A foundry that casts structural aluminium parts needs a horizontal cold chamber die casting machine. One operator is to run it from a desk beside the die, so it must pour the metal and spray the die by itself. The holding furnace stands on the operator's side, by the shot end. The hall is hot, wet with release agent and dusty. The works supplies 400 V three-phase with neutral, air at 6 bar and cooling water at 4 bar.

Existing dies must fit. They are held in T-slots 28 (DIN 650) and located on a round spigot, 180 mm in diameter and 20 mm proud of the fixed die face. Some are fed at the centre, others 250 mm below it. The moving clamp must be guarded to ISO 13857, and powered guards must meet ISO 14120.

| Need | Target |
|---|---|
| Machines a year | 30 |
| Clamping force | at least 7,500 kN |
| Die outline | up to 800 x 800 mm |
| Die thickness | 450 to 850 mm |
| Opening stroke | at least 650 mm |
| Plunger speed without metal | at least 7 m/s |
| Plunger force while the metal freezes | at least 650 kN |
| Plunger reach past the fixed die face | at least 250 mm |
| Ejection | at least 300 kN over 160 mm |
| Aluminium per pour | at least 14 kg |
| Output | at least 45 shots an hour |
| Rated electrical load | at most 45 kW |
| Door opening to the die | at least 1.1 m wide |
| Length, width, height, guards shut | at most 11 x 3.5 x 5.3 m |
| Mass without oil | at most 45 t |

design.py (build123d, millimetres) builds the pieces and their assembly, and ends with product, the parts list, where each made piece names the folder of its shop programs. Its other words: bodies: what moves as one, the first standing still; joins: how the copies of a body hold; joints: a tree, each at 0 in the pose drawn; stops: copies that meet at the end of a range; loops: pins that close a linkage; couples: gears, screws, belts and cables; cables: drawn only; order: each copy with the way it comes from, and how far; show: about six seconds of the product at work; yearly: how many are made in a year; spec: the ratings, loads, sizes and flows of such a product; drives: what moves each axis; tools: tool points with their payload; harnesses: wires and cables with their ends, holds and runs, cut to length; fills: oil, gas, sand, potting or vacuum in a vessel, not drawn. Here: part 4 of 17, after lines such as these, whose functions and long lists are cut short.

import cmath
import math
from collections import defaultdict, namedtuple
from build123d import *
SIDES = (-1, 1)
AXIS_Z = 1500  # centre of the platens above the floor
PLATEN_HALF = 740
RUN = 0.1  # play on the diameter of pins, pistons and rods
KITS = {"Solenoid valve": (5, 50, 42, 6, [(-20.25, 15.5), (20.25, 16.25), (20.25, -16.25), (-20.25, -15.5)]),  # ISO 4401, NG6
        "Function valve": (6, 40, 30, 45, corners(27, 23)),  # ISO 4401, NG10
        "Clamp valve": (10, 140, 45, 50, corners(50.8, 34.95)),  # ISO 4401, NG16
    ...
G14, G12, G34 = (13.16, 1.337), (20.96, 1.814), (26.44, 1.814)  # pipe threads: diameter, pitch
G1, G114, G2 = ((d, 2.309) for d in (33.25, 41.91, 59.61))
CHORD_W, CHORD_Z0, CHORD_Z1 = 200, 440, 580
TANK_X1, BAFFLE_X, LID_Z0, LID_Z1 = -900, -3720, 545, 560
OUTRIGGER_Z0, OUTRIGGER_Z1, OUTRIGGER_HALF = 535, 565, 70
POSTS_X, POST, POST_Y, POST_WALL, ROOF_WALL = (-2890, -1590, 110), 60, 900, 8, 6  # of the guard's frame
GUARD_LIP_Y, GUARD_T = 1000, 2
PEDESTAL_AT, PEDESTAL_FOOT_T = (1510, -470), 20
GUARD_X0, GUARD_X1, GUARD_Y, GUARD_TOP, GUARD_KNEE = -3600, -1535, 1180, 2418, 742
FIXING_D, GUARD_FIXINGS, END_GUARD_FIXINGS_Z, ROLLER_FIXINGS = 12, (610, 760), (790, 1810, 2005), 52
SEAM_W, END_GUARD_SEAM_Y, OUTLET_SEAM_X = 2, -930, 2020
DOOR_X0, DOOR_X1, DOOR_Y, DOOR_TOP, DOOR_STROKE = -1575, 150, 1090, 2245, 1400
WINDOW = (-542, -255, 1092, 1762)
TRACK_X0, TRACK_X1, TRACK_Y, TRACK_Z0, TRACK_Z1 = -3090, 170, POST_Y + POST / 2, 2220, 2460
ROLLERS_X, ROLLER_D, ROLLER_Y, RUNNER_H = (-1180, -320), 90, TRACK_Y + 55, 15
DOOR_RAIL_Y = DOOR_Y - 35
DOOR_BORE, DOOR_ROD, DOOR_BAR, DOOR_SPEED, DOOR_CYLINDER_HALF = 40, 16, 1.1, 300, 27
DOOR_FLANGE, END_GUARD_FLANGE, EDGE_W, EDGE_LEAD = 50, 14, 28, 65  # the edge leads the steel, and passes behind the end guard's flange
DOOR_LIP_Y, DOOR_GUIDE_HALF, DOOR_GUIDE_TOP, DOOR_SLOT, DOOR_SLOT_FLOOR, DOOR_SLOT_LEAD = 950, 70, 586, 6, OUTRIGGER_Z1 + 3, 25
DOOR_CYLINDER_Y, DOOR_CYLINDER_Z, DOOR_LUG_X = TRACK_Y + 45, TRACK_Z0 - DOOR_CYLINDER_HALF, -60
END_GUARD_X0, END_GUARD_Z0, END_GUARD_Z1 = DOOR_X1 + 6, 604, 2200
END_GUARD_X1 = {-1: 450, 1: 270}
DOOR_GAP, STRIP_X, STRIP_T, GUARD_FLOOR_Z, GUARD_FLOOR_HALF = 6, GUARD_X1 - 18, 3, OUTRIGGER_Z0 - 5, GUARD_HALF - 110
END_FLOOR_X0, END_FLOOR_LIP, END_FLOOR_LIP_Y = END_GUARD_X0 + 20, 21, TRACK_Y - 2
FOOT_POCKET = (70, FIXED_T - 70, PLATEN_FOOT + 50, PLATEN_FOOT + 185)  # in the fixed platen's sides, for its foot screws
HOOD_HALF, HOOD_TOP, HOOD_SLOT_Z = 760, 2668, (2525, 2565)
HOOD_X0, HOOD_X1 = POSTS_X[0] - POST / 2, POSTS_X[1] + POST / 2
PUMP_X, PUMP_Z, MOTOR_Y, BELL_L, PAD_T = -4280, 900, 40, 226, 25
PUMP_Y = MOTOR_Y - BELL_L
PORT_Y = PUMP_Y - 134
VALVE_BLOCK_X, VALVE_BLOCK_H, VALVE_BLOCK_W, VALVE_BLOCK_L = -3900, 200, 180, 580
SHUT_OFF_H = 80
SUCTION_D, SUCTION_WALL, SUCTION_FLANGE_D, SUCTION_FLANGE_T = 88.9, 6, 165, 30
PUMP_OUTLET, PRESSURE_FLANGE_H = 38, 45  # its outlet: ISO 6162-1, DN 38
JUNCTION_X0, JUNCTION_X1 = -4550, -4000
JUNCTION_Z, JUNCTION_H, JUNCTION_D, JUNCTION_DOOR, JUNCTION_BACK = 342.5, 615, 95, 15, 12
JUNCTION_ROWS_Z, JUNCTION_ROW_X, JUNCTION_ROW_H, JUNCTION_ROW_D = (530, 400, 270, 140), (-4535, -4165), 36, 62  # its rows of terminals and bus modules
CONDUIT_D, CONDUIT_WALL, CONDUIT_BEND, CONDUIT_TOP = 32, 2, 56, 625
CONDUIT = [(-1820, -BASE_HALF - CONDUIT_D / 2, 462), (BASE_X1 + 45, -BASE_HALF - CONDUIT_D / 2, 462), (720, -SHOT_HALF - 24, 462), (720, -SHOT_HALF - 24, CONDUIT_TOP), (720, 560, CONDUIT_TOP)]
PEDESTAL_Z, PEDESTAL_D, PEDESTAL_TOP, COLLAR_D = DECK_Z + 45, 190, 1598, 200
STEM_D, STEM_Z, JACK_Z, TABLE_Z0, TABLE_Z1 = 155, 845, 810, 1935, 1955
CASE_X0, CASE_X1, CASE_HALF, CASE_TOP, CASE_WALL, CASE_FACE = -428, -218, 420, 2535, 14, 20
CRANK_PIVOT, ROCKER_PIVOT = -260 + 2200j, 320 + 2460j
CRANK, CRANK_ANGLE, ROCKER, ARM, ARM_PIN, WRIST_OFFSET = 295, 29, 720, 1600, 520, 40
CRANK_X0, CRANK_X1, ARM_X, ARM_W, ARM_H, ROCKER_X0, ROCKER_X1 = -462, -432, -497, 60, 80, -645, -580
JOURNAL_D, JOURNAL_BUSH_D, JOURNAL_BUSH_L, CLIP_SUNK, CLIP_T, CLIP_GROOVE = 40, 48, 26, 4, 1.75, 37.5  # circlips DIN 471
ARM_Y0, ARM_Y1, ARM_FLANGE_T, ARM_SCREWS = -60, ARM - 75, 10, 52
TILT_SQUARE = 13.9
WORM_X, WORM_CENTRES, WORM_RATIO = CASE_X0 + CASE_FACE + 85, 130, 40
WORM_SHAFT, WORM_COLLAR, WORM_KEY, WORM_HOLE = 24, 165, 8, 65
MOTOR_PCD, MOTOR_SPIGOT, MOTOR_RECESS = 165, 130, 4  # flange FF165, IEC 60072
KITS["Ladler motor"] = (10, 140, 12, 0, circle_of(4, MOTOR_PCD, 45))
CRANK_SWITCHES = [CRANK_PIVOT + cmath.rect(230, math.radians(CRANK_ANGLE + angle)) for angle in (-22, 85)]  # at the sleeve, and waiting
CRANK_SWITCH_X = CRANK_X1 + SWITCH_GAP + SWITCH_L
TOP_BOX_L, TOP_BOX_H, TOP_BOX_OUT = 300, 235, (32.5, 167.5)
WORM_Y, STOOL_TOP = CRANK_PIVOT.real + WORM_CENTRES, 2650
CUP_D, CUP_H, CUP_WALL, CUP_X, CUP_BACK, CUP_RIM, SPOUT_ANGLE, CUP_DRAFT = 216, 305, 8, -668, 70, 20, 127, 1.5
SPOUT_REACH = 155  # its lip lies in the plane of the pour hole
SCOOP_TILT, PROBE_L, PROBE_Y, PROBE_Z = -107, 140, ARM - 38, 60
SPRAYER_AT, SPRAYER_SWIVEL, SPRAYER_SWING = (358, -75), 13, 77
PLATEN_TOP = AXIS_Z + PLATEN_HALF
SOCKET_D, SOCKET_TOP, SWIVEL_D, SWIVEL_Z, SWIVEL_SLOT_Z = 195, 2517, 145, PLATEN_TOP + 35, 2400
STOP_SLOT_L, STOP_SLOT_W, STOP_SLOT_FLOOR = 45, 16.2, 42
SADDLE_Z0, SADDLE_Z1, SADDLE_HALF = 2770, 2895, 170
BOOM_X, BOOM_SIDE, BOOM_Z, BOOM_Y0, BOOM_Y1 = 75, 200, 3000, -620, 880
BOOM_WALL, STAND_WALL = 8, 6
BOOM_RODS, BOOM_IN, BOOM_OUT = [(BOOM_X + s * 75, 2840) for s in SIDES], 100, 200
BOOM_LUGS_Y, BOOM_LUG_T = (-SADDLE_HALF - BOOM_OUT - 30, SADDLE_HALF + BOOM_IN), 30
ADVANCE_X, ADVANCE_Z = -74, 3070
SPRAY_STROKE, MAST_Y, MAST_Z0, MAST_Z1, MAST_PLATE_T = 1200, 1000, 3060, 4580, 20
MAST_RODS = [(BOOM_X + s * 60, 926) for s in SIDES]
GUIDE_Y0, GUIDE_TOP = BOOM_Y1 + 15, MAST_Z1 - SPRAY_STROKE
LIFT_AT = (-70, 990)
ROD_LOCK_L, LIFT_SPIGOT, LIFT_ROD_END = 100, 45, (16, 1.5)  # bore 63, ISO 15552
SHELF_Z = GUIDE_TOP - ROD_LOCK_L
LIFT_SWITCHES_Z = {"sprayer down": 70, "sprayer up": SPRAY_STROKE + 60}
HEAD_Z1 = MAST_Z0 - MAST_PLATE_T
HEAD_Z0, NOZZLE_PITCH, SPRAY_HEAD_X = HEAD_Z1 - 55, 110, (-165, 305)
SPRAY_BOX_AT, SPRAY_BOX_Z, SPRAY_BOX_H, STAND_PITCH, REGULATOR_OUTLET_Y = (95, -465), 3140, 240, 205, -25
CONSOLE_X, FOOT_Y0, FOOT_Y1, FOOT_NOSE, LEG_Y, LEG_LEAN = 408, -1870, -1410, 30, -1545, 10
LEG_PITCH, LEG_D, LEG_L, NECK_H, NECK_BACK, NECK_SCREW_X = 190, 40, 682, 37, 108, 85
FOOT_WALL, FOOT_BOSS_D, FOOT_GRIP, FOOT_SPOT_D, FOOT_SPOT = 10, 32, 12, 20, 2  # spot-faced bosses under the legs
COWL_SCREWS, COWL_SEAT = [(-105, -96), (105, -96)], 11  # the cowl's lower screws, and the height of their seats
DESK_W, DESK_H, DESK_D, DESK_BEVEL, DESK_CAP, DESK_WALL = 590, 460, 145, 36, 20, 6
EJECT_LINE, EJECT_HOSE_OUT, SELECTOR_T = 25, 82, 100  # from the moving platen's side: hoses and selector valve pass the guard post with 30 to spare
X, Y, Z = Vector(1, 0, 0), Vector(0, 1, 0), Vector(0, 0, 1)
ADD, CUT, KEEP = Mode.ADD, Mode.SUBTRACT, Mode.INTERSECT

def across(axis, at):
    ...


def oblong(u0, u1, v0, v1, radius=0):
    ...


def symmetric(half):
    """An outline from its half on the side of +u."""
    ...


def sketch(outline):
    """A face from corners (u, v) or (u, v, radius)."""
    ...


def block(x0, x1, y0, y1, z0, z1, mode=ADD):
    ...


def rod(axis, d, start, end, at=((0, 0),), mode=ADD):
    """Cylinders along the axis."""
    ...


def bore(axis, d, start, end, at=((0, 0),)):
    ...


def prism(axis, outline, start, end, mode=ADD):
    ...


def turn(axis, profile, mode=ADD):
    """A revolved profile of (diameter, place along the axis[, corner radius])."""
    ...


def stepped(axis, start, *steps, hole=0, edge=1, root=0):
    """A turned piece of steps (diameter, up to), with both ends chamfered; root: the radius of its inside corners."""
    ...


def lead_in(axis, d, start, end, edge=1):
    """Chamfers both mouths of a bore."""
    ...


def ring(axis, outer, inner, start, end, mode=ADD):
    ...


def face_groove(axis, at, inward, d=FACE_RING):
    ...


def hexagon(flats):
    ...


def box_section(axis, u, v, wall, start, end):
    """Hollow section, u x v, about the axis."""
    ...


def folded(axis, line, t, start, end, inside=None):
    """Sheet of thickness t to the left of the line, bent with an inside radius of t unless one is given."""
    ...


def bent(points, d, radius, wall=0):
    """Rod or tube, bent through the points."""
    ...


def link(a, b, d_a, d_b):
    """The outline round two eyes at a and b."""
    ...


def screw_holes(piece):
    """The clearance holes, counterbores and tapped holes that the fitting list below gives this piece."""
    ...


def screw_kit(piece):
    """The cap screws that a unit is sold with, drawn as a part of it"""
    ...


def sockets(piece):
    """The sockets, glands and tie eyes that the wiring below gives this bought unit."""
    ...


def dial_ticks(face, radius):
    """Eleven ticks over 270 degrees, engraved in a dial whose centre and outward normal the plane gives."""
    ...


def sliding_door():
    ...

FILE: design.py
def make_rear_sliding_door():
    with BuildPart() as door:
        sliding_door()
        screw_holes("Rear sliding door")
    return door.part


def make_door_window():
    with BuildPart() as window:
        prism(Y, oblong(WINDOW[0] - 25, WINDOW[1] + 25, WINDOW[2] - 25, WINDOW[3] + 25, 30), -3, 3)
    return window.part


def make_door_rail():
    with BuildPart() as rail:
        box_section(X, 40, 90, 5, DOOR_X0, DOOR_X1)
        screw_holes("Door rail")
    return rail.part


def make_roller_sleeve():
    # Welded through the rail, it takes the roller's stud
    with BuildPart() as piece:
        stepped(Z, 0, (25, 40), edge=0.5)
        screw_holes("Roller sleeve")
    return piece.part


def make_door_roller():
    with BuildPart() as roller:
        reach = DOOR_RAIL_Y - ROLLER_Y
        stepped(Z, -36, (16, 0), (30, reach - 13), (ROLLER_D + 16, reach - 6.3), (ROLLER_D, reach + 6.3), (ROLLER_D + 16, reach + 13))
    return roller.part


def make_door_handle():
    with BuildPart() as handle:
        bent([(-160, 0, 0), (-160, 0, 48), (160, 0, 48), (160, 0, 0)], 20, 20)
        rod(Z, 32, 0, 8, [(-160, 0), (160, 0)])
        screw_holes("Door handle")
    return handle.part


def make_safety_edge():
    with BuildPart() as edge:
        prism(X, oblong(-15, 15, 0, 28, 6), -450, 450)
        screw_holes("Safety edge")
    return edge.part


def make_sensing_edge():
    # On the leading edge of a door
    with BuildPart() as piece:
        prism(Z, [(0, -EDGE_W / 2), (EDGE_LEAD, -EDGE_W / 2, 10), (EDGE_LEAD, EDGE_W / 2, 10), (0, EDGE_W / 2)], GUARD_KNEE + 7, END_GUARD_Z1 - DOOR_GAP)
        screw_holes("Sensing edge")
    return piece.part


def make_safety_edge_switch():
    with BuildPart() as switch:
        block(-85, 0, -20, 20, 0, 38)
        block(-120, -85, -14, 14, 0, 30)
        rod(X, 12, 0, 45, [(0, 16)])
        screw_holes("Safety edge switch")
        sockets("Safety edge switch")
    return switch.part


def make_door_limit_switch():
    # On the ledge over the front door, about its rod
    with BuildPart() as piece:
        block(-150, -45, -18, 18, 0, 38)
        block(-45, 15, -15, 15, 0, 26)
        stepped(Z, -98, (13, -86), (6, 0))  # spring rod and roller, as the rail presses them
        screw_kit("Door limit switch")
        sockets("Door limit switch")
    return piece.part


def make_door_lug():
    # Angle 150 x 90 x 10
    with BuildPart() as piece:
        prism(Z, [(0, 0), (90, 0), (90, 10), (10, 10), (10, 150), (0, 150)], -15, 15)
        screw_holes("Door lug")
    return piece.part


def make_door_cylinder():
    with BuildPart() as piece:
        half = DOOR_CYLINDER_HALF
        prism(X, oblong(4 - half, half - 4, 4 - half, half - 4, 8), 0, DOOR_STROKE + 106)
        for x in (0, DOOR_STROKE + 66):
            block(x, x + 40, -half, half, -half, half)
        bore(X, DOOR_ROD + RUN, 30, DOOR_STROKE + 106)
        screw_holes("Door cylinder")
    return piece.part


def make_door_cylinder_rod():
    with BuildPart() as piece:
        stepped(X, DOOR_STROKE + 31, (DOOR_ROD, DOOR_LUG_X - TRACK_X0))
        screw_holes("Door cylinder rod")
    return piece.part


def make_door_guide():
    # The door's lip runs in its slot
    with BuildPart() as piece:
        middle, half, slot = DOOR_LIP_Y - GUARD_T / 2, DOOR_GUIDE_HALF, DOOR_SLOT / 2
        block(-half, half, middle - 17, middle + 21, OUTRIGGER_Z1, DOOR_GUIDE_TOP)
        mouth = [(half - DOOR_SLOT_LEAD, slot), (half, slot + 5), (half, -slot - 5), (half - DOOR_SLOT_LEAD, -slot)]
        prism(Z, symmetric([(x, middle + y) for x, y in mouth]), DOOR_SLOT_FLOOR, DOOR_GUIDE_TOP, CUT)
        screw_holes("Door guide")
    return piece.part


def make_door_interlock():
    with BuildPart() as interlock:
        block(-20, 20, 0, 42, -95, 95)
        block(-20, 12, 18, 24, -14, 14, CUT)
        screw_holes("Door interlock")
        sockets("Door interlock")
    return interlock.part


def make_interlock_tongue():
    with BuildPart() as piece:
        reach = DOOR_Y - GUARD_T - TRACK_Y
        prism(Z, [(8, 19.5), (8, 22.5), (-57, 22.5, 3), (-57, reach - 3, 3), (-25, reach - 3), (-25, reach), (-60, reach, 6), (-60, 19.5, 6)], -12, 12)
        prism(Y, oblong(-54, -20, -40, 40, 4), reach - 3, reach)  # its foot
        block(-8, 2, 19.5, 22.5, -6, 6, CUT)
    return piece.part


def end_guard_floor(s):
    """Folded in from the side wall, with a lip down toward the outrigger"""
    wall_x, floor, lip_x, y0 = END_GUARD_X1[s] - GUARD_T, END_GUARD_Z0 - 1.5 * GUARD_T, END_FLOOR_X0 - 2.5 * GUARD_T, s * (PLATEN_HALF + 6)
    folded(Y, [(wall_x, END_GUARD_Z0 + 10), (wall_x, floor), (END_FLOOR_X0, floor)], GUARD_T, *sorted((y0, s * (DOOR_Y - 2.5 * GUARD_T))))
    folded(Y, [(END_FLOOR_X0 + 10, floor), (lip_x, floor), (lip_x, END_GUARD_Z0 - END_FLOOR_LIP)], GUARD_T, *sorted((y0, s * END_FLOOR_LIP_Y)))


def make_front_end_guard():
    with BuildPart() as guard:
        x0, x1 = END_GUARD_X0, END_GUARD_X1[-1]
        folded(Z, [(x0, END_GUARD_FLANGE - DOOR_Y), (x0, -DOOR_Y), (x1, -DOOR_Y), (x1, -PLATEN_HALF - GUARD_T), (x1 + 36, -PLATEN_HALF - GUARD_T)], GUARD_T, END_GUARD_Z0, END_GUARD_Z1)
        bore(Y, FIXING_D, -DOOR_Y, GUARD_T - DOOR_Y, [(END_GUARD_X1[-1] - 25, z) for z in END_GUARD_FIXINGS_Z])
        block(x1 - GUARD_T, x1, END_GUARD_SEAM_Y, END_GUARD_SEAM_Y + SEAM_W, END_GUARD_Z0 + 20, 1150, CUT)
        end_guard_floor(-1)
        screw_holes("Front end guard")
    return guard.part


def make_rear_end_guard():
    with BuildPart() as guard:
        x0, x1 = END_GUARD_X0, END_GUARD_X1[1]
        folded(Z, [(x1 + 36, PLATEN_HALF + GUARD_T), (x1, PLATEN_HALF + GUARD_T), (x1, DOOR_Y), (x0, DOOR_Y), (x0, DOOR_Y - END_GUARD_FLANGE)], GUARD_T, END_GUARD_Z0, END_GUARD_Z1)
        end_guard_floor(1)
        pocket_x1, z0, z1 = FOOT_POCKET[1], AXIS_Z + FOOT_POCKET[2], AXIS_Z + FOOT_POCKET[3]  # a tongue of the flange covers the platen's pocket
        prism(Y, [(x1 + 30, z0), (pocket_x1 + 5, z0, 10), (pocket_x1 + 5, z1, 10), (x1 + 30, z1)], PLATEN_HALF, PLATEN_HALF + GUARD_T)
        screw_holes("Rear end guard")
    return guard.part


def make_end_guard_lid():
    with BuildPart() as lid:
        prism(Z, oblong(TRACK_X1 + 10, END_GUARD_X1[-1], -DOOR_Y, -PLATEN_HALF - 4, 4), 0, GUARD_T)
        screw_holes("End guard lid")
    return lid.part


def make_panel_gauge():
    with BuildPart() as gauge:
        stepped(Z, -28, (63, 0), (76, 8))
        bore(Z, 60, 6, 8)
        block(-1, 1, 0, 21, 6, 7)
        dial_ticks(Plane.XY.offset(6), 29)
    return gauge.part


def make_gauge_ring_nut():
    with BuildPart() as nut:
        stepped(Z, 0, (76, 8), hole=63)
    return nut.part


def thread_bosses(piece):
    """Bosses inside a box, where a thread is longer than its wall is thick."""
    add([Solid.make_cylinder(d, depth + 2, Plane(mouth, z_dir=way)) for kind, d, depth, mouth, way in HOLES[piece] if kind.startswith("M")])


def enclosure(x, y, depth, wall=3):
    """A closed box on z = 0, with the seam of its lid and a thick back for its screws."""
    prism(Z, oblong(-x / 2, x / 2, -y / 2, y / 2, 5), 0, depth)
    block(wall - x / 2, x / 2 - wall, wall - y / 2, y / 2 - wall, 12, depth - wall, CUT)
    for s in SIDES:
        block(-x / 2, x / 2, s * (y / 2 - 1), s * y / 2, depth - 16, depth - 14, CUT)
        block(s * (x / 2 - 1), s * x / 2, -y / 2, y / 2, depth - 16, depth - 14, CUT)


def make_guard_terminal_box():
    with BuildPart() as piece:
        enclosure(210, 225, 90)
        rod(Y, 22, -135, -112, [(x, 45) for x in (-55, 0, 55)])
        screw_holes("Guard terminal box")
        sockets("Guard terminal box")
    return piece.part


def make_hood():
    with BuildPart() as hood:
        half = [(POST_Y - POST / 2, TRACK_Z1 + GUARD_T), (HOOD_HALF, TRACK_Z1 + GUARD_T), (HOOD_HALF, HOOD_TOP - 65), (HOOD_HALF - 65, HOOD_TOP)]
        folded(X, symmetric(half), GUARD_T, HOOD_X0, HOOD_X1)
        screw_holes("Hood")
    return hood.part


def make_hood_end():
    with BuildPart() as piece:
        prism(X, symmetric([(HOOD_HALF, TRACK_Z1 - 50), (HOOD_HALF, HOOD_TOP - 65), (HOOD_HALF - 65, HOOD_TOP)]), 0, GUARD_T)
        prism(X, oblong(70 - HOOD_HALF, HOOD_HALF - 70, *HOOD_SLOT_Z, 5), 0, GUARD_T, CUT)  # vent
    return piece.part


# --- Power unit and services


def make_pump_pad():
    with BuildPart() as pad:
        block(-225, 225, -125, 125, 0, PAD_T)
        screw_holes("Pump pad")
    return pad.part


def make_bell_housing():
    # IEC 225 B5 to SAE C, on its own feet
    with BuildPart() as housing:
        turn(Y, [(127, -BELL_L), (230, -BELL_L), (250, 30 - BELL_L), (360, -26), (450, -26), (450, 0), (350, 0), (350, -7), (325, -26), (215, 26 - BELL_L), (127, 26 - BELL_L)])
        floor = LID_Z1 + PAD_T - PUMP_Z
        block(-225, 225, -BELL_L, 0, floor, floor + 28)
        prism(Y, [(-120, floor), (120, floor), (70, -205), (-70, -205)], -26, 0)
        prism(Y, [(-120, floor), (120, floor), (45, -100), (-45, -100)], -BELL_L, 26 - BELL_L)
        bore(X, 40, -225, 0, [(41 - BELL_L, 0)])  # for the key of the coupling's set screw
        screw_holes("Bell housing")
    return housing.part


def make_pump_motor():
    with BuildPart() as motor:
        stepped(Z, -675, (445, -497), (392, -158), (427, -105), (352, -20), (450, 0), (350, 5), edge=2)
        with PolarLocations(200, 36):
            with Locations((0, 0, -328)):
                Box(44, 8, 340)
        block(-105, 105, 178, 335, -340, -130)
        bore(Z, 60.2, -600, 5)
        screw_holes("Pump motor")
        sockets("Pump motor")
    return motor.part


def make_pump_motor_shaft():
    with BuildPart() as shaft:
        stepped(Z, -600, (60, 140))
        block(0, 34, -9, 9, 66, 132)
    return shaft.part


def make_pump_coupling():
    with BuildPart() as coupling:
        stepped(Z, 62, (135, BELL_L - 30), (90, BELL_L - 20))
        bore(Z, 60, 62, 142)
        bore(Z, 31.75, BELL_L - 60, BELL_L)
        block(0, 34.4, -9, 9, 62, 142, CUT)
        block(-19.6, 0, -4, 4, BELL_L - 60, BELL_L, CUT)
        screw_holes("Pump coupling")
    return coupling.part


def pressure_flange():
    """The pump's four-bolt outlet flange, ISO 6162-1 DN 38, tapped G1 1/4"""
    with BuildPart() as flange:
        prism(Z, oblong(-47, 47, -38, 38, 12), 0, KITS["Pressure flange"][2])
        rod(Z, 56, 0, PRESSURE_FLANGE_H)
        bore(Z, PUMP_OUTLET, 0, PRESSURE_FLANGE_H)
        screw_kit("Pressure flange")
    return flange.part


def make_vane_pump():
    with BuildPart() as pump:
        prism(Z, link((-90.5, 0), (90.5, 0), 40, 40), -18, 0)
        stepped(Z, -50, (140, 0), (127, 12.7))
        prism(Z, oblong(-76, 76, -80, 80, 18), -216, -44)
        bore(Z, 32, -100, 13)
        bore(Y, 76, -80, -40, [(0, PORT_Y - PUMP_Y)])
        bore(Y, PUMP_OUTLET, 40, 80, [(0, PORT_Y - PUMP_Y)])
        add(facing((0, 80, PORT_Y - PUMP_Y), Y) * pressure_flange())
        screw_holes("Vane pump")
    return pump.part


def make_vane_pump_shaft():
    with BuildPart() as shaft:
        stepped(Z, -100, (31.75, 56))
        block(0, 19.3, -3.97, 3.97, 22, 54)
    return shaft.part


def make_suction_pipe():
    with BuildPart() as piece:
        ring(Z, SUCTION_D, SUCTION_D - 2 * SUCTION_WALL, 180 - PUMP_Z, -6)
    return piece.part


def make_suction_flange():
    with BuildPart() as piece:
        stepped(Z, -SUCTION_FLANGE_T, (SUCTION_FLANGE_D, 0), hole=SUCTION_D - 2 * SUCTION_WALL)
        bore(Z, SUCTION_D + 0.4, -SUCTION_FLANGE_T, -6)
        face_groove(Z, 0, -1)
        screw_holes("Suction flange")
    return piece.part


def make_clamp_valve_block():
    # Relief, clamp, ejector, die height and lift valves
    with BuildPart() as piece:
        block(-VALVE_BLOCK_W / 2, VALVE_BLOCK_W / 2, -VALVE_BLOCK_L / 2, VALVE_BLOCK_L / 2, 0, VALVE_BLOCK_H)
        screw_holes("Clamp valve block")
    return piece.part


def valve_terminals(z):
    """The box in which both coils of a valve are wired."""
    prism(Z, oblong(-20, 20, -23, 23, 4), z, z + 30)


def make_clamp_valve():
    with BuildPart() as piece:
        block(-105, 105, -46, 46, 0, 95)
        block(-34, 34, -23, 23, 95, 145)
        rod(X, 44, -108, 108, [(0, 120)])
        valve_terminals(145)
        screw_kit("Clamp valve")
        sockets("Clamp valve")
    return piece.part


def make_closing_shut_off_valve():
    # Under the clamp valve, ISO 4401 NG16: it blocks the closing line while a door is open
    with BuildPart() as piece:
        block(-105, 105, -46, 46, 0, SHUT_OFF_H)
        screw_holes("Closing shut-off valve")
        sockets("Closing shut-off valve")
    return piece.part


def make_function_valve():
    with BuildPart() as piece:
        block(-46, 46, -35, 35, 0, 75)
        rod(X, 62, -148, 148, [(0, 38)])
        valve_terminals(75)
        screw_kit("Function valve")
        sockets("Function valve")
    return piece.part


def make_core_selector_valve():
    # Turns the ejector's oil to one of two pairs of couplings for the die's cores, which move before the ejector does
    with BuildPart() as piece:
        block(-60, 110, 0, SELECTOR_T, -75, 95)
        rod(Z, 27, 95, 140, [(x, y) for x in (0, 70) for y in (30, 78)])  # quick couplings
        screw_holes("Core selector valve")
        sockets("Core selector valve")
    return piece.part


def make_relief_valve():
    with BuildPart() as piece:
        stepped(Z, -80, (18, -62), (22, -16), (G1[0], 0), (46, 50), (44, 120))
        block(-58, -20, -14, 14, 85, 115)  # the coil's plug
        sockets("Relief valve")
    return piece.part


def make_return_filter():
    with BuildPart() as filter:
        stepped(Z, -290, (168, 0), (186, 115), edge=6)
        prism(Z, link((0, -110), (0, 110), 26, 26), 0, 14)
        rod(X, 70, 0, 120, [(0, 55)])
        screw_holes("Return filter")
    return filter.part


def make_oil_cooler():
    with BuildPart() as cooler:
        stepped(Y, -420, (200, -370), (168, 370), (200, 420), edge=6)
        for y in (-260, 260):
            block(0, 110, y - 25, y + 25, -40, 40)
            block(95, 110, y - 25, y + 25, -125, 125)
            rod(Z, 56, 0, 110, [(0, y * 1.2)])
        screw_holes("Oil cooler")
    return cooler.part


def make_level_gauge():
    with BuildPart() as gauge:
        prism(Z, oblong(-20, 20, -145, 145, 10), 0, 22)
        screw_kit("Level gauge")
    return gauge.part


def make_breather():
    with BuildPart() as breather:
        stepped(Z, -14, (G1[0], 0), (40, 25), (80, 70), edge=3)
    return breather.part


def make_lubrication_pump():
    with BuildPart() as pump:
        block(-140, 140, -30, 30, 0, 5)
        prism(Y, oblong(-115, 115, 0, 150, 15), -190, -30)
        block(-110, 110, -30, 90, 0, 130)
        screw_kit("Lubrication pump")
        sockets("Lubrication pump")
    return pump.part


def make_air_station():
    with BuildPart() as piece:
        block(-170, 170, -30, 30, 0, 5)
        for x in (-115, -60, -5):  # dump valve, filter and regulator, soft start
            prism(Y, oblong(x - 26, x + 26, 5, 60, 6), -28, 28)
        rod(Y, 44, -140, 85, [(-60, 34)])
        for x in (50, 80, 110):  # front door, rear door, pawl
            block(x - 13, x + 13, -55, 55, 5, 50)
        rod(Y, 22, -100, -55, [(50, 20), (80, 20)])  # the doors' regulators
        screw_kit("Air station")
        sockets("Air station")
    return piece.part


def make_water_manifold():
    with BuildPart() as piece:
        block(-45, 45, -230, 230, 0, 12)
        for x in (-22, 22):  # feed and return
            prism(Y, oblong(x - 20, x + 20, 12, 52, 4), -200, 200)
            rod(Z, 22, 52, 105, [(x, y) for y in range(-150, 151, 60)])
        screw_holes("Water manifold")
    return piece.part


def make_lubricant_distributor():
    with BuildPart() as distributor:
        block(-30, 30, -95, 95, 0, 32)
        rod(Z, 16, 32, 52, [(x, y) for x in (-15, 15) for y in (-54, -18, 18, 54)])
        screw_kit("Lubricant distributor")
    return distributor.part


def make_base_junction_box():
    # It comes with its rows of terminals and its glands, drawn as a part of it
    with BuildPart() as piece:
        w, h, middle = (JUNCTION_X1 - JUNCTION_X0) / 2, JUNCTION_H / 2, (JUNCTION_X0 + JUNCTION_X1) / 2
        prism(Z, oblong(-w, w, -h, h, 5), 0, JUNCTION_D)
        block(3 - w, w - 3, 3 - h, h - 3, JUNCTION_BACK, JUNCTION_D, CUT)
        rod(Z, 16, JUNCTION_BACK, JUNCTION_D, KITS["Junction box door"][4])
        for z in JUNCTION_ROWS_Z:
            block(*(x - middle for x in JUNCTION_ROW_X), *(z - JUNCTION_Z + s * JUNCTION_ROW_H / 2 for s in SIDES), JUNCTION_BACK, JUNCTION_BACK + JUNCTION_ROW_D)
        block(-200, 200, CHORD_Z1 - JUNCTION_Z, CHORD_Z1 - JUNCTION_Z + 8, -70, 0)  # hanger
        rod(X, 28, w, w + 10, [(-240, 72), (-185, 72)])  # capped sockets
        sockets("Base junction box")
        screw_holes("Base junction box")
    return piece.part


def make_junction_box_door():
    with BuildPart() as piece:
        w, h = (JUNCTION_X1 - JUNCTION_X0) / 2, JUNCTION_H / 2
        prism(Z, oblong(1 - w, w - 1, 1 - h, h - 1, 4), 0, 2)
        prism(Z, oblong(-w, w, -h, h, 5), 2, JUNCTION_DOOR)
        prism(Z, oblong(20 - w, w - 20, 20 - h, h - 20, 5), 0, JUNCTION_DOOR - 2, CUT)
        screw_kit("Junction box door")
    return piece.part


def make_gauge_panel():
    with BuildPart() as panel:
        folded(X, [(-2, 0), (-105, 0), (-75, 120), (-2, 120)][::-1], 2, -125, 125)
        screw_holes("Gauge panel")
    return panel.part


def make_conduit():
    with BuildPart() as conduit:
        bent(CONDUIT, CONDUIT_D, CONDUIT_BEND, CONDUIT_WALL)
    return conduit.part


def make_pipe_clip():
    with BuildPart() as piece:
        r = CONDUIT_D / 2
        block(-10, 10, 0, 42, 0, 3)
        prism(X, [(-r - 3, 4), (r + 3, 0), (r + 3, 2 * r + 3, r + 3), (-r - 3, 2 * r + 3, r + 3)], -10, 10)
        prism(X, [(-r, -1), (r, -1), (r, 2 * r, r), (-r, 2 * r, r)], -10, 10, CUT)
        screw_kit("Pipe clip")
    return piece.part


# --- Ladler


def make_pedestal_foot():
    with BuildPart() as piece:
        prism(Z, oblong(-210, 210, -140, 140, 10), -PEDESTAL_FOOT_T, 0)
        screw_holes("Pedestal foot")
    return piece.part


def make_pedestal_column():
    with BuildPart() as column:
        stepped(Z, PEDESTAL_Z, (PEDESTAL_D, PEDESTAL_TOP - 46), (COLLAR_D, PEDESTAL_TOP), hole=STEM_D + 0.5)
        prism(Y, [(-48, PEDESTAL_Z), (48, PEDESTAL_Z), (48, JACK_Z - 10, 48), (-48, JACK_Z - 10, 48)], -PEDESTAL_D, 0, CUT)  # for the jack screw's spanner
        screw_holes("Pedestal column")
    return column.part


def make_pedestal_gusset():
    with BuildPart() as gusset:
        prism(Y, [(PEDESTAL_D / 2, 0), (200, 0), (200, 20), (PEDESTAL_D / 2 + 12, 338), (PEDESTAL_D / 2, 338)], -8, 8)
    return gusset.part


def make_jack_plate():
    with BuildPart() as piece:
        stepped(Z, 0, (STEM_D + 0.4, 30))
        screw_holes("Jack plate")
    return piece.part


def make_ladler_stem():
    with BuildPart() as stem:
        ring(Z, STEM_D, STEM_D - 24, STEM_Z + 15, TABLE_Z0)
    return stem.part


def make_stem_plug():
    with BuildPart() as plug:
        rod(Z, STEM_D, STEM_Z, STEM_Z + 15)
    return plug.part


def make_ladler_table():
    with BuildPart() as table:
        prism(Z, [(CASE_X0, -330, 10), (CASE_X1, -330, 10), (110, -110, 30), (110, 110, 30), (CASE_X1, 330, 10), (CASE_X0, 330, 10)], TABLE_Z0, TABLE_Z1)
        screw_holes("Ladler table")
    return table.part


def make_table_gusset():
    with BuildPart() as gusset:
        prism(Y, [(-STEM_D / 2, TABLE_Z0), (-STEM_D / 2, TABLE_Z0 - 95), (-170, TABLE_Z0 - 95), (-340, TABLE_Z0)], -10, 10)
    return gusset.part


def make_ladler_case():
    with BuildPart() as case:
        prism(X, oblong(-CASE_HALF, CASE_HALF, TABLE_Z1, CASE_TOP, 12), CASE_X0, CASE_X1)
        inner = CASE_HALF - CASE_WALL - 8
        prism(X, oblong(-inner, inner, TABLE_Z1 + 25, CASE_TOP - 20, 15), CASE_X0 + CASE_FACE, CASE_X1 - 16, CUT)
        prism(X, oblong(-inner, inner - 40, TABLE_Z1 + 85, CASE_TOP - 50, 15), CASE_X1 - 16, CASE_X1, CUT)
        for s in SIDES:  # ribs stand between the sunk panels
            for z0, z1 in ((TABLE_Z1 + 25, 2185), (2205, 2380), (2400, CASE_TOP - 12)):
                prism(Y, oblong(CASE_X0 + 16, CASE_X1 - 16, z0, z1, 8), s * (CASE_HALF - 10), s * CASE_HALF, CUT)
        bore(X, 100, CASE_X0, CASE_X0 + CASE_FACE, [(CRANK_PIVOT.real, CRANK_PIVOT.imag)])
        bore(Z, WORM_HOLE, CASE_TOP - 20, CASE_TOP, [(WORM_X, WORM_Y)])
        rod(X, 40, CASE_X0 + CASE_FACE, CRANK_SWITCH_X, [(at.real, at.imag) for at in CRANK_SWITCHES])
        screw_holes("Ladler case")
    return case.part


def make_ladler_reducer():
    with BuildPart() as reducer:
        prism(X, oblong(-130, WORM_CENTRES + 55, -140, 160, 30), -85, 85)
        bore(X, 214, -22, 22)
        bore(X, 50.2, -85, 70)
        bore(Z, 50, -120, 120, [(0, WORM_CENTRES)])
        bore(Z, 24.2, 120, 160, [(0, WORM_CENTRES)])
        screw_holes("Ladler reducer")
    return reducer.part


def make_ladler_reducer_wheel():
    with BuildPart() as wheel:
        end, hub = CRANK_X0 - WORM_X, CASE_X0 + CASE_FACE - WORM_X - 2
        stepped(X, end, (JOURNAL_D, hub), (50, -21.8), (210, 21.8), (50, 69.8), edge=0.5)
        ring(X, JOURNAL_D + 1, CLIP_GROOVE, end + CLIP_SUNK - CLIP_T - 0.1, end + CLIP_SUNK, CUT)
        block(end + 8, hub - 3, 0, 23, -6, 6)  # key
    return wheel.part


def worm_key(z):
    block(0, WORM_SHAFT / 2 + 3, 0.02 - WORM_KEY / 2, WORM_KEY / 2 - 0.02, z, z + 36)  # DIN 6885


def make_ladler_reducer_worm():
    with BuildPart() as worm:
        stepped(Z, -119.8, (48, 119.8), (WORM_SHAFT, WORM_COLLAR - 4), (32, WORM_COLLAR), (WORM_SHAFT - 0.04, 210))
        worm_key(WORM_COLLAR + 5)
    return worm.part


def make_worm_coupling():
    # Its two spiders take up the offset between motor and worm
    with BuildPart() as piece:
        low, high = CRANK_PIVOT.imag + WORM_COLLAR, STOOL_TOP - 5
        stepped(Z, low, (55, low + 78), (30, high - 78), (55, high))
        for end, inward in ((low, 1), (high, -1)):
            bore(Z, WORM_SHAFT, end, end + inward * 48)
            block(0, WORM_SHAFT / 2 + 3.3, -WORM_KEY / 2, WORM_KEY / 2, end, end + inward * 48, CUT)
    return piece.part


STOOL_WINDOW = symmetric([(14, CASE_TOP + 22, 8), (40, STOOL_TOP - 28, 8)])


def make_motor_stool():
    with BuildPart() as stool:
        prism(Z, oblong(-72, 72, -72, 72, 12), CASE_TOP, STOOL_TOP)
        bore(Z, 95, CASE_TOP, STOOL_TOP)
        bore(Z, MOTOR_SPIGOT, STOOL_TOP - MOTOR_RECESS, STOOL_TOP)
        for axis in (X, Y):
            prism(axis, STOOL_WINDOW, -72, 72, CUT)
        screw_holes("Motor stool")
    return stool.part


def make_ladler_motor():
    with BuildPart() as motor:
        prism(Z, oblong(-72, 72, -72, 72, 12), 0, 12)
        stepped(Z, 12, (135, 230), edge=4)
        stepped(Z, -3.5, (MOTOR_SPIGOT - 0.04, 1), hole=40)
        block(-118, -60, -42, 42, 130, 215)
        turn(Z, [(0, 230), (128, 230), (128, 386, 45), (0, 386)])  # cowl of brake and fan
        for z in (262, 288):
            prism(Y, oblong(-8, 8, z, z + 18, 3), -70, -58, CUT)
        with Locations((0, 0, 335)), PolarLocations(64, 4, 45):  # vents under its dome
            Box(12, 36, 8, mode=CUT)
        bore(Z, 24.2, 0, 200)
        screw_kit("Ladler motor")
        sockets("Ladler motor")
    return motor.part


def make_ladler_motor_shaft():
    with BuildPart() as shaft:
        stepped(Z, -50, (WORM_SHAFT - 0.04, -4.6), (32, -1), (WORM_SHAFT, 200))
        worm_key(-46)
    return shaft.part


def make_ladler_side_box():
    # With the terminal box that stands on it
    with BuildPart() as piece:
        enclosure(2 * CASE_HALF, 608, 166)
        x0, x1, y0, y1, z0, z1 = -CASE_HALF, TOP_BOX_L - CASE_HALF, 304, 304 + TOP_BOX_H, *TOP_BOX_OUT
        prism(Y, oblong(x0, x1, z0, z1, 5), y0, y1)
        block(x0 + 3, x1 - 3, y0 - 3, y1 - 3, z0 + 3, z1 - 7, CUT)
        prism(Y, Face(sketch(oblong(x0 - 1, x1 + 1, z0 - 1, z1 + 1)).outer_wire(), [sketch(oblong(x0 + 1, x1 - 1, z0 + 1, z1 - 1, 4)).outer_wire()]), y1 - 16, y1 - 14, CUT)  # the seam of its lid
        screw_kit("Ladler side box")
        sockets("Ladler side box")
    return piece.part


def make_ladle_crank():
    # It works between case and arm
    with BuildPart() as crank:
        prism(X, link((0, 0), (CRANK, 0), 110, 90), CRANK_X0, CRANK_X1)
        rod(X, 90, CRANK_X1, CASE_X0 + CASE_FACE - 2)
        bore(X, JOURNAL_D, CRANK_X0, 0)
        block(CRANK_X0, 0, 0, 23.3, -6, 6, CUT)  # keyway, DIN 6885
        bore(X, 62, CRANK_X0, CRANK_X0 + CLIP_SUNK)
        bore(X, JOURNAL_BUSH_D, CRANK_X0, CRANK_X1, [(CRANK, 0)])
        bore(X, 62, CRANK_X1 - CLIP_SUNK, CRANK_X1, [(CRANK, 0)])
    return crank.part


def make_ladle_rocker():
    with BuildPart() as rocker:
        prism(X, link((0, 0), (ROCKER, 0), 85, 85), ROCKER_X0 + 4, ROCKER_X1 - 4)
        rod(X, 115, ROCKER_X0, ROCKER_X1, [(0, 0), (ROCKER, 0)])
        bore(X, JOURNAL_BUSH_D, ROCKER_X0, ROCKER_X1, [(0, 0), (ROCKER, 0)])
        bore(X, 62, ROCKER_X0, ROCKER_X0 + CLIP_SUNK, [(0, 0), (ROCKER, 0)])
    return rocker.part


def make_plain_bush():
    with BuildPart() as bush:
        stepped(Z, 0, (JOURNAL_BUSH_D + 0.09, JOURNAL_BUSH_L), hole=JOURNAL_D + 0.14, edge=0.5)  # the bore closes in as it is pressed
        lead_in(Z, JOURNAL_D + 0.14, 0, JOURNAL_BUSH_L)
    return bush.part


def make_circlip():
    with BuildPart() as circlip:
        inner, lug, back, hole, wide, gap = CLIP_GROOVE / 2, 6, 4.4, 2.5, 5, 5.6
        aside_by = (gap + wide) / 2
        with BuildSketch() as flat:
            with Locations((0, 0.2 * back)):
                Circle(inner + 0.8 * back)
            with Locations((-aside_by, -0.6 * inner), (aside_by, -0.6 * inner)):
                Rectangle(wide, inner + lug, align=(Align.CENTER, Align.MAX))
            Circle(inner + lug, mode=KEEP)
            Circle(inner, mode=CUT)
            Rectangle(gap, inner + 2 * lug, align=(Align.CENTER, Align.MAX), mode=CUT)
            fillet(flat.vertices(), 0.15 * back)
            down = math.sqrt((inner + lug - hole) ** 2 - aside_by ** 2)
            with Locations((-aside_by, -down), (aside_by, -down)):
                Circle(hole / 2, mode=CUT)  # for the pliers
        extrude(amount=CLIP_T)
    return circlip.part


def journal(start, *steps):
    """A stub that ends in a journal with a circlip's groove."""
    stepped(X, start, *steps, edge=0.5)
    end = steps[-1][1]
    back = math.copysign(1, start - end)
    ring(X, JOURNAL_D + 1, CLIP_GROOVE, end + back * (CLIP_SUNK - CLIP_T - 0.2), end + back * (CLIP_SUNK - 0.1), CUT)


def make_rocker_axle():
    with BuildPart() as axle:
        journal(CASE_X0, (150, CASE_X0 - 14), (90, ROCKER_X1 + 0.1), (JOURNAL_D - 0.05, ROCKER_X0))
        screw_holes("Rocker axle")
    return axle.part


def make_arm_rocker_pin():
    with BuildPart() as piece:
        journal(ARM_X - ARM_W / 2, (62, ROCKER_X1 + 0.1), (JOURNAL_D - 0.05, ROCKER_X0))
    return piece.part


def make_arm_crank_pin():
    with BuildPart() as piece:
        journal(ARM_X + ARM_W / 2, (62, CRANK_X0 - 0.1), (JOURNAL_D - 0.05, CRANK_X1))
    return piece.part


def make_ladle_arm():
    with BuildPart() as piece:
        box_section(Y, ARM_W, ARM_H, 4, ARM_Y0, ARM_Y1)
        screw_holes("Ladle arm")
    return piece.part


def arm_flange(y0, y1):
    prism(Y, oblong(-ARM_W / 2, ARM_W / 2, -ARM_SCREWS - 11, ARM_SCREWS + 11, 8), y0, y1)


def make_arm_flange():
    with BuildPart() as piece:
        arm_flange(0, ARM_FLANGE_T)
        bore(Y, 30, 0, ARM_FLANGE_T)
        screw_holes("Arm flange")
    return piece.part


def make_tilt_motor():
    with BuildPart() as motor:
        arm_flange(-14, 0)
        stepped(Y, -290, (54, -125), (58, -10), edge=3)
        bore(Y, 14.2, -200, 0)
        screw_holes("Tilt motor")
        sockets("Tilt motor")
    return motor.part


def make_tilt_motor_shaft():
    with BuildPart() as piece:
        stepped(Y, -200, (14, 0.5), (20, 5), edge=0.5)
        prism(Y, oblong(-TILT_SQUARE / 2, TILT_SQUARE / 2, -TILT_SQUARE / 2, TILT_SQUARE / 2, 3), 5, 35)
    return piece.part


def make_tilt_shaft():
    # Runs down the arm, on the squares of motor and worm
    with BuildPart() as piece:
        box_section(Y, TILT_SQUARE + RUN + 6, TILT_SQUARE + RUN + 6, 3, ARM_Y0 - 4.8, ARM_Y1 - 0.2)
    return piece.part


def make_wrist_gearbox():
    with BuildPart() as gearbox:
        prism(X, oblong(-50, 50, -32, WRIST_OFFSET + 45, 25), -39, 39)
        arm_flange(ARM_Y1 + ARM_FLANGE_T - ARM, -50)
        bore(X, 58, -13, 13, [(0, WRIST_OFFSET)])
        bore(X, 20.2, -39, 30, [(0, WRIST_OFFSET)])
        bore(Y, 25, -30, 30)
        bore(Y, 14.2, -70, -30)
        screw_holes("Wrist gearbox")
    return gearbox.part


def make_wrist_wheel():
    with BuildPart() as wheel:
        stepped(X, -77, (20, -12.8), (54, 12.8), (20, 29.8), edge=0.5)
        block(-77, -45, -10, 10, 8, 10, CUT)  # flat
        screw_holes("Wrist wheel")
    return wheel.part


def make_wrist_worm():
    with BuildPart() as piece:
        stepped(Y, -75, (20, -65.5), (14, -29.8), (24, 29.8), edge=0.5)
        prism(Y, oblong(-TILT_SQUARE / 2, TILT_SQUARE / 2, -TILT_SQUARE / 2, TILT_SQUARE / 2, 3), -105, -75)
    return piece.part

def cup_body(wall):
    """The cup with its spout, less a wall."""
    floor, draft = CUP_RIM - CUP_H + wall, 2 * (CUP_H - wall) * math.tan(math.radians(CUP_DRAFT))
    turn(Z, [(0, floor), (CUP_D - 2 * wall - draft, floor, CUP_D / 2 - 20 - wall), (CUP_D - 2 * wall, CUP_RIM), (0, CUP_RIM)])
    root, lip = link((45, 0), (55, 0), 80 - 2 * wall, 72 - 2 * wall), link((15, 0), (SPOUT_REACH, 0), 180 - 2 * wall, 80 - 2 * wall)
    add(Solid.make_loft([(Pos(0, 0, z) * face).outer_wire() for face, z in ((root, CUP_RIM - 130), (lip, CUP_RIM))]).rotate(Axis.Z, SPOUT_ANGLE))


def cup_lug():
    extrude(across(Z, CUP_RIM) * sketch(oblong(35, ARM_X - 43 - CUP_X, 10, CUP_BACK + 26, 5)), CUP_RIM + 26, dir=-Z, taper=CUP_DRAFT)
    fillet([edge for edge in edges(Select.NEW) if edge.center().Z < CUP_RIM - 1], 4)


def make_ladle_cup():
    # Holds 16 kg of aluminium; its origin is level with the wrist's axis
    with BuildPart() as hollow:
        cup_body(CUP_WALL)
    with BuildPart() as piece:
        cup_body(0)
        cup_lug()
        add(hollow.part, mode=CUT)
        screw_holes("Ladle cup")
    return piece.part


def make_probe_bracket():
    with BuildPart() as bracket:
        folded(Z, [(0, 75), (0, 0), (228, 0)], 5, -22, 22)
        screw_holes("Probe bracket")
    return bracket.part


def make_level_probe():
    with BuildPart() as piece:
        stepped(Z, -PROBE_L, (5, -30), (10, 0), (22, 40), (8, 55), edge=0.5)
    return piece.part


# --- Die sprayer


def make_sprayer_socket():
    with BuildPart() as socket:
        prism(Z, oblong(-128, 128, -128, 128, 20), PLATEN_TOP, PLATEN_TOP + 25)
        stepped(Z, PLATEN_TOP + 20, (SOCKET_D, SOCKET_TOP), edge=4)
        bore(Z, SWIVEL_D + 0.3, SWIVEL_Z, SOCKET_TOP)
        screw_holes("Sprayer socket")
    return socket.part


def make_sprayer_column():
    with BuildPart() as piece:
        stepped(Z, SWIVEL_Z, (SWIVEL_D, SADDLE_Z0), hole=SWIVEL_D - 36, edge=2)
        for angle, side in ((0, -1), (-SPRAYER_SWING, 1)):  # the stop screw's slot, milled from both its ends
            with BuildSketch(Rot(0, 0, angle) * across(X, STOP_SLOT_FLOOR).location), Locations((side * STOP_SLOT_L / 2, SWIVEL_SLOT_Z)):
                SlotCenterToCenter(STOP_SLOT_L, STOP_SLOT_W)
            extrude(amount=SWIVEL_D / 2, mode=CUT)
    return piece.part


def make_sprayer_saddle():
    with BuildPart() as saddle:
        prism(Y, [(-80, SADDLE_Z0), (100, SADDLE_Z0), (195, SADDLE_Z0 + 40, 10), (195, SADDLE_Z1), (-120, SADDLE_Z1), (-120, SADDLE_Z0 + 40, 10)], -SADDLE_HALF, SADDLE_HALF)
        prism(X, oblong(90 - SADDLE_HALF, SADDLE_HALF - 90, SADDLE_Z0 + 30, SADDLE_Z1 + 20, 12), -120, 195, CUT)
        bore(Y, JOURNAL_BUSH_D, -SADDLE_HALF, SADDLE_HALF, BOOM_RODS)
    return saddle.part


def make_advance_post():
    with BuildPart() as piece:
        block(-25, 25, 0, 25, SADDLE_Z1, ADVANCE_Z + 25)
        screw_holes("Advance post")
    return piece.part


def make_boom():
    with BuildPart() as boom:
        box_section(Y, BOOM_SIDE, BOOM_SIDE, BOOM_WALL, BOOM_Y0, BOOM_Y1)
        screw_holes("Boom")
    return boom.part


def make_boom_cap():
    with BuildPart() as piece:
        prism(Y, oblong(-BOOM_SIDE / 2, BOOM_SIDE / 2, -BOOM_SIDE / 2, BOOM_SIDE / 2, 2 * BOOM_WALL), -12, 0)
        screw_holes("Boom cap")
    return piece.part


def make_boom_lug():
    with BuildPart() as piece:
        prism(Y, oblong(BOOM_X - 110, BOOM_X + 110, 2805, BOOM_Z - BOOM_SIDE / 2, 10), 0, BOOM_LUG_T)
        bore(Y, JOURNAL_D, 0, BOOM_LUG_T, BOOM_RODS)
        screw_holes("Boom lug")
    return piece.part


def make_boom_rod():
    with BuildPart() as piece:
        stepped(Y, BOOM_LUGS_Y[0], (JOURNAL_D - 0.03, BOOM_LUGS_Y[1] + BOOM_LUG_T))
        screw_holes("Boom rod")
    return piece.part


def make_boom_head_plate():
    with BuildPart() as piece:
        prism(Y, oblong(LIFT_AT[0] - 45, BOOM_X + BOOM_SIDE / 2, BOOM_Z - BOOM_SIDE / 2, GUIDE_TOP, 8), BOOM_Y1, GUIDE_Y0)
        screw_holes("Boom head plate")
    return piece.part


def make_cylinder_shelf():
    with BuildPart() as shelf:
        prism(Z, oblong(LIFT_AT[0] - 45, LIFT_AT[0] + 42, GUIDE_Y0, LIFT_AT[1] + 45, 3), SHELF_Z - 25, SHELF_Z)
        screw_holes("Cylinder shelf")
    return shelf.part


def make_spray_box_stand():
    with BuildPart() as stand:
        box_section(X, 200, SPRAY_BOX_Z - BOOM_Z - BOOM_SIDE / 2, STAND_WALL, -85, 85)
        screw_holes("Spray box stand")
    return stand.part


def make_mast_guide():
    with BuildPart() as guide:
        block(BOOM_X - 98, BOOM_X + 98, GUIDE_Y0, MAST_Y - 43, MAST_Z0, GUIDE_TOP)
        bore(Z, JOURNAL_BUSH_D, MAST_Z0, GUIDE_TOP, MAST_RODS)
        screw_holes("Mast guide")
    return guide.part


def make_mast():
    with BuildPart() as mast:
        box_section(Z, BOOM_SIDE, 80, 4, MAST_Z0, MAST_Z1)
    return mast.part


def make_mast_foot():
    with BuildPart() as piece:
        prism(Z, oblong(LIFT_AT[0] - 35, BOOM_X + BOOM_SIDE / 2, GUIDE_Y0 + 5, MAST_Y + 40, 6), HEAD_Z1, MAST_Z0)
        screw_holes("Mast foot")
    return piece.part


def make_mast_cap():
    with BuildPart() as piece:
        prism(Z, oblong(BOOM_X - BOOM_SIDE / 2, BOOM_X + BOOM_SIDE / 2, GUIDE_Y0 + 5, MAST_Y + 40, 6), MAST_Z1, MAST_Z1 + 30)
        bore(Z, JOURNAL_D, MAST_Z1, MAST_Z1 + 30, MAST_RODS)
    return piece.part


def make_mast_rod():
    with BuildPart() as piece:
        stepped(Z, MAST_Z0, (JOURNAL_D - 0.03, MAST_Z1 + 30))
        screw_holes("Mast rod")
    return piece.part


def make_spray_cylinder():
    with BuildPart() as cylinder:
        prism(Z, oblong(-33, 33, -33, 33, 12), 0, SPRAY_STROKE + 130)
        for z in (0, SPRAY_STROKE + 85):
            block(-38, 38, -38, 38, z, z + 45)
        prism(Z, oblong(-40, 40, -40, 40, 6), -ROD_LOCK_L, 0)  # the lock's spring grips the rod when the air fails
        stepped(Z, -ROD_LOCK_L - 20, (LIFT_SPIGOT - RUN, 1 - ROD_LOCK_L))
        for z in LIFT_SWITCHES_Z.values():
            block(-6, 6, 33, 43, z - 15, z + 15)
        bore(Z, 20 + RUN, -ROD_LOCK_L - 20, SPRAY_STROKE + 90)
        screw_holes("Spray cylinder")
        sockets("Spray cylinder")
    return cylinder.part


def make_spray_cylinder_rod():
    with BuildPart() as piece:
        seat = MAST_Z0 - GUIDE_TOP
        stepped(Z, seat - 18, (LIFT_ROD_END[0], seat + 14), (20, SPRAY_STROKE + 90))
        prism(Z, hexagon(24), seat, seat + 8)  # lock nut
    return piece.part


def make_advance_actuator():
    with BuildPart() as actuator:
        stepped(Y, -630, (96, -520), (60, -110), edge=8)
        for y in (-480, -180):
            block(0, BOOM_X - BOOM_SIDE / 2 - ADVANCE_X, y - 20, y + 20, -28, 15)
            block(BOOM_X - BOOM_SIDE / 2 - ADVANCE_X - 10, BOOM_X - BOOM_SIDE / 2 - ADVANCE_X, y - 20, y + 20, -65, 15)
        bore(Y, 30 + RUN, -500, -110)
        screw_holes("Advance actuator")
        sockets("Advance actuator")
    return actuator.part


def make_advance_actuator_rod():
    with BuildPart() as piece:
        stepped(Y, BOOM_OUT - 500, (30, SADDLE_HALF - 30))
        screw_holes("Advance actuator rod")
    return piece.part


def make_spray_head():
    # Mixes air and release agent
    with BuildPart() as piece:
        block(*SPRAY_HEAD_X, MAST_Y - 60, MAST_Y + 60, HEAD_Z0, HEAD_Z1)
        screw_holes("Spray head")
    return piece.part


def make_spray_tube():
    # Five tubes on a bar with a union nut
    with BuildPart() as piece:
        stepped(Z, -10, (G14[0], 0), (19, 20))
        block(-NOZZLE_PITCH / 2 + 3, NOZZLE_PITCH / 2 - 3, -8, 8, 18, 34)
        bore(Z, 6, -10, 26)
        bore(X, 9, -NOZZLE_PITCH / 2 + 6, NOZZLE_PITCH / 2 - 6, [(0, 26)])
        places = [(k * NOZZLE_PITCH / 5, 0) for k in range(-2, 3)]
        bore(Z, 5, 26, 34, places)
        for x, _ in places:
            bent([(x, 0, 33), (x, 0, 460), (x, 70, 485)], 8, 40, 1)
    return piece.part


def make_spray_valve_box():
    with BuildPart() as piece:
        enclosure(360, 270, SPRAY_BOX_H)
        rod(X, 20, 180, 200, [(y, z) for y in (-60, -20) for z in (40, 68, 96)])  # glands
        thread_bosses("Spray valve box")
        screw_holes("Spray valve box")
        screw_kit("Spray valve box")
        sockets("Spray valve box")
    return piece.part


def make_spray_valve():
    with BuildPart() as piece:
        prism(Z, oblong(-48, 48, -60, 60, 10), 0, 55)
        stepped(Z, 55, (70, 85), (40, 110), edge=3)
        rod(Y, 36, -95, -60, [(0, 28)])
        screw_kit("Spray valve")
        sockets("Spray valve")
    return piece.part


def make_hose_stand_foot():
    with BuildPart() as piece:
        prism(Z, oblong(-STAND_PITCH / 2 - 20, STAND_PITCH / 2 + 20, -20, 20, 5), 0, 6)
        screw_holes("Hose stand foot")
    return piece.part


def make_hose_stand_post():
    with BuildPart() as piece:
        rod(Z, 27, 6, 420)
        screw_holes("Hose stand post")
    return piece.part


def make_hose_stand_bar():
    with BuildPart() as piece:
        block(13.5 - STAND_PITCH / 2, STAND_PITCH / 2 - 13.5, -4, 4, 190, 215)
    return piece.part


def make_spray_regulator():
    with BuildPart() as regulator:
        stepped(Z, -12, (G14[0], 0), (30, 50), (18, 70))
        rod(X, 62, -52, -26, [(0, 20)])
        rod(X, 14, -26, 0, [(0, 20)])
        rod(Y, 20, -36, 0, [(0, 20)])
        rod(Z, 16, 0, 20, [(0, REGULATOR_OUTLET_Y)])
    return regulator.part


# --- Console


def foot_height(y):
    return FOOT_NOSE + (y - FOOT_Y0) * math.tan(math.radians(LEG_LEAN))


LEG_SEAT = Pos(0, LEG_Y, foot_height(LEG_Y)) * Rot(LEG_LEAN, 0, 0)


def make_console_foot():
    with BuildPart() as piece:
        prism(X, [(FOOT_Y0, 0), (FOOT_Y1, 0), (FOOT_Y1, foot_height(FOOT_Y1), 8), (FOOT_Y0, FOOT_NOSE, 5)], -220, 220)
        wall = FOOT_WALL / math.cos(math.radians(LEG_LEAN))
        y0, y1 = FOOT_Y0 + 12, FOOT_Y1 - 12
        prism(X, [(y0, 0), (y1, 0), (y1, foot_height(y1) - wall, 5), (y0, foot_height(y0) - wall, 5)], -208, 208, CUT)
        with Locations(*(LEG_SEAT * Pos(s * LEG_PITCH / 2, 0, -FOOT_GRIP - FOOT_SPOT) for s in SIDES)):
            Cone(FOOT_BOSS_D / 2, FOOT_BOSS_D / 2 + FOOT_WALL, FOOT_WALL, align=(Align.CENTER, Align.CENTER, Align.MIN))
        screw_holes("Console foot")
    return piece.part


def make_console_leg():
    with BuildPart() as leg:
        rod(Z, LEG_D, 0, LEG_L)
        screw_holes("Console leg")
    return leg.part


def make_console_duct():
    with BuildPart() as duct:
        block(-LEG_PITCH / 2, LEG_PITCH / 2, -15, 15, 0, LEG_L)
        bore(Z, LEG_D + 0.2, 0, LEG_L, [(s * LEG_PITCH / 2, 0) for s in SIDES])
        prism(Z, oblong(-70, 70, -12, 12, 3), 0, LEG_L, CUT)
        screw_holes("Console duct")
    return duct.part


COWL_HOLLOW, COWL_HOLLOW_HALF = [(-92, 0), (-LEG_D / 2, 0), (-LEG_D / 2, 150)], 85
NECK_WAY = oblong(-55, 55, -12, NECK_BACK + 12, 8)  # for the cables


def cowl_hollow():
    with BuildPart() as hollow:
        prism(X, COWL_HOLLOW, -COWL_HOLLOW_HALF, COWL_HOLLOW_HALF)
        fillet([edge for edge in hollow.edges() if abs(edge.center().X) > COWL_HOLLOW_HALF - 1 and edge.center().Z > 1 and edge.center().Y < -LEG_D / 2 - 1], 5)
    return hollow.part


def make_console_cowl():
    hollow = cowl_hollow()
    with BuildPart() as cowl:
        prism(X, [(-110, 0), (-LEG_D / 2, 0), (-LEG_D / 2, 200), (-30, 200), (-30, 170)], -140, 140)
        prism(Y, symmetric([(140, 0), (108, 200)]), -110, 0, KEEP)
        add(hollow, mode=CUT)
        for x, y in COWL_SCREWS:
            prism(Z, oblong(x - 9, x + 9, y - 30, y + 9, 8), COWL_SEAT, 60, CUT)
        screw_holes("Console cowl")
    return cowl.part


def make_console_neck():
    with BuildPart() as piece:
        prism(Z, oblong(-118, 118, -20, NECK_BACK + 18, 10), LEG_L, LEG_L + NECK_H)
        prism(Z, NECK_WAY, LEG_L, LEG_L + NECK_H - 8, CUT)
        screw_holes("Console neck")
    return piece.part


def desk_section(inset=0):
    half, cut = DESK_H / 2 - inset, DESK_BEVEL - inset * (2 - math.sqrt(2))
    return symmetric([(half - cut, inset - DESK_D), (half, inset + cut - DESK_D), (half, -inset - cut), (half - cut, -inset)])
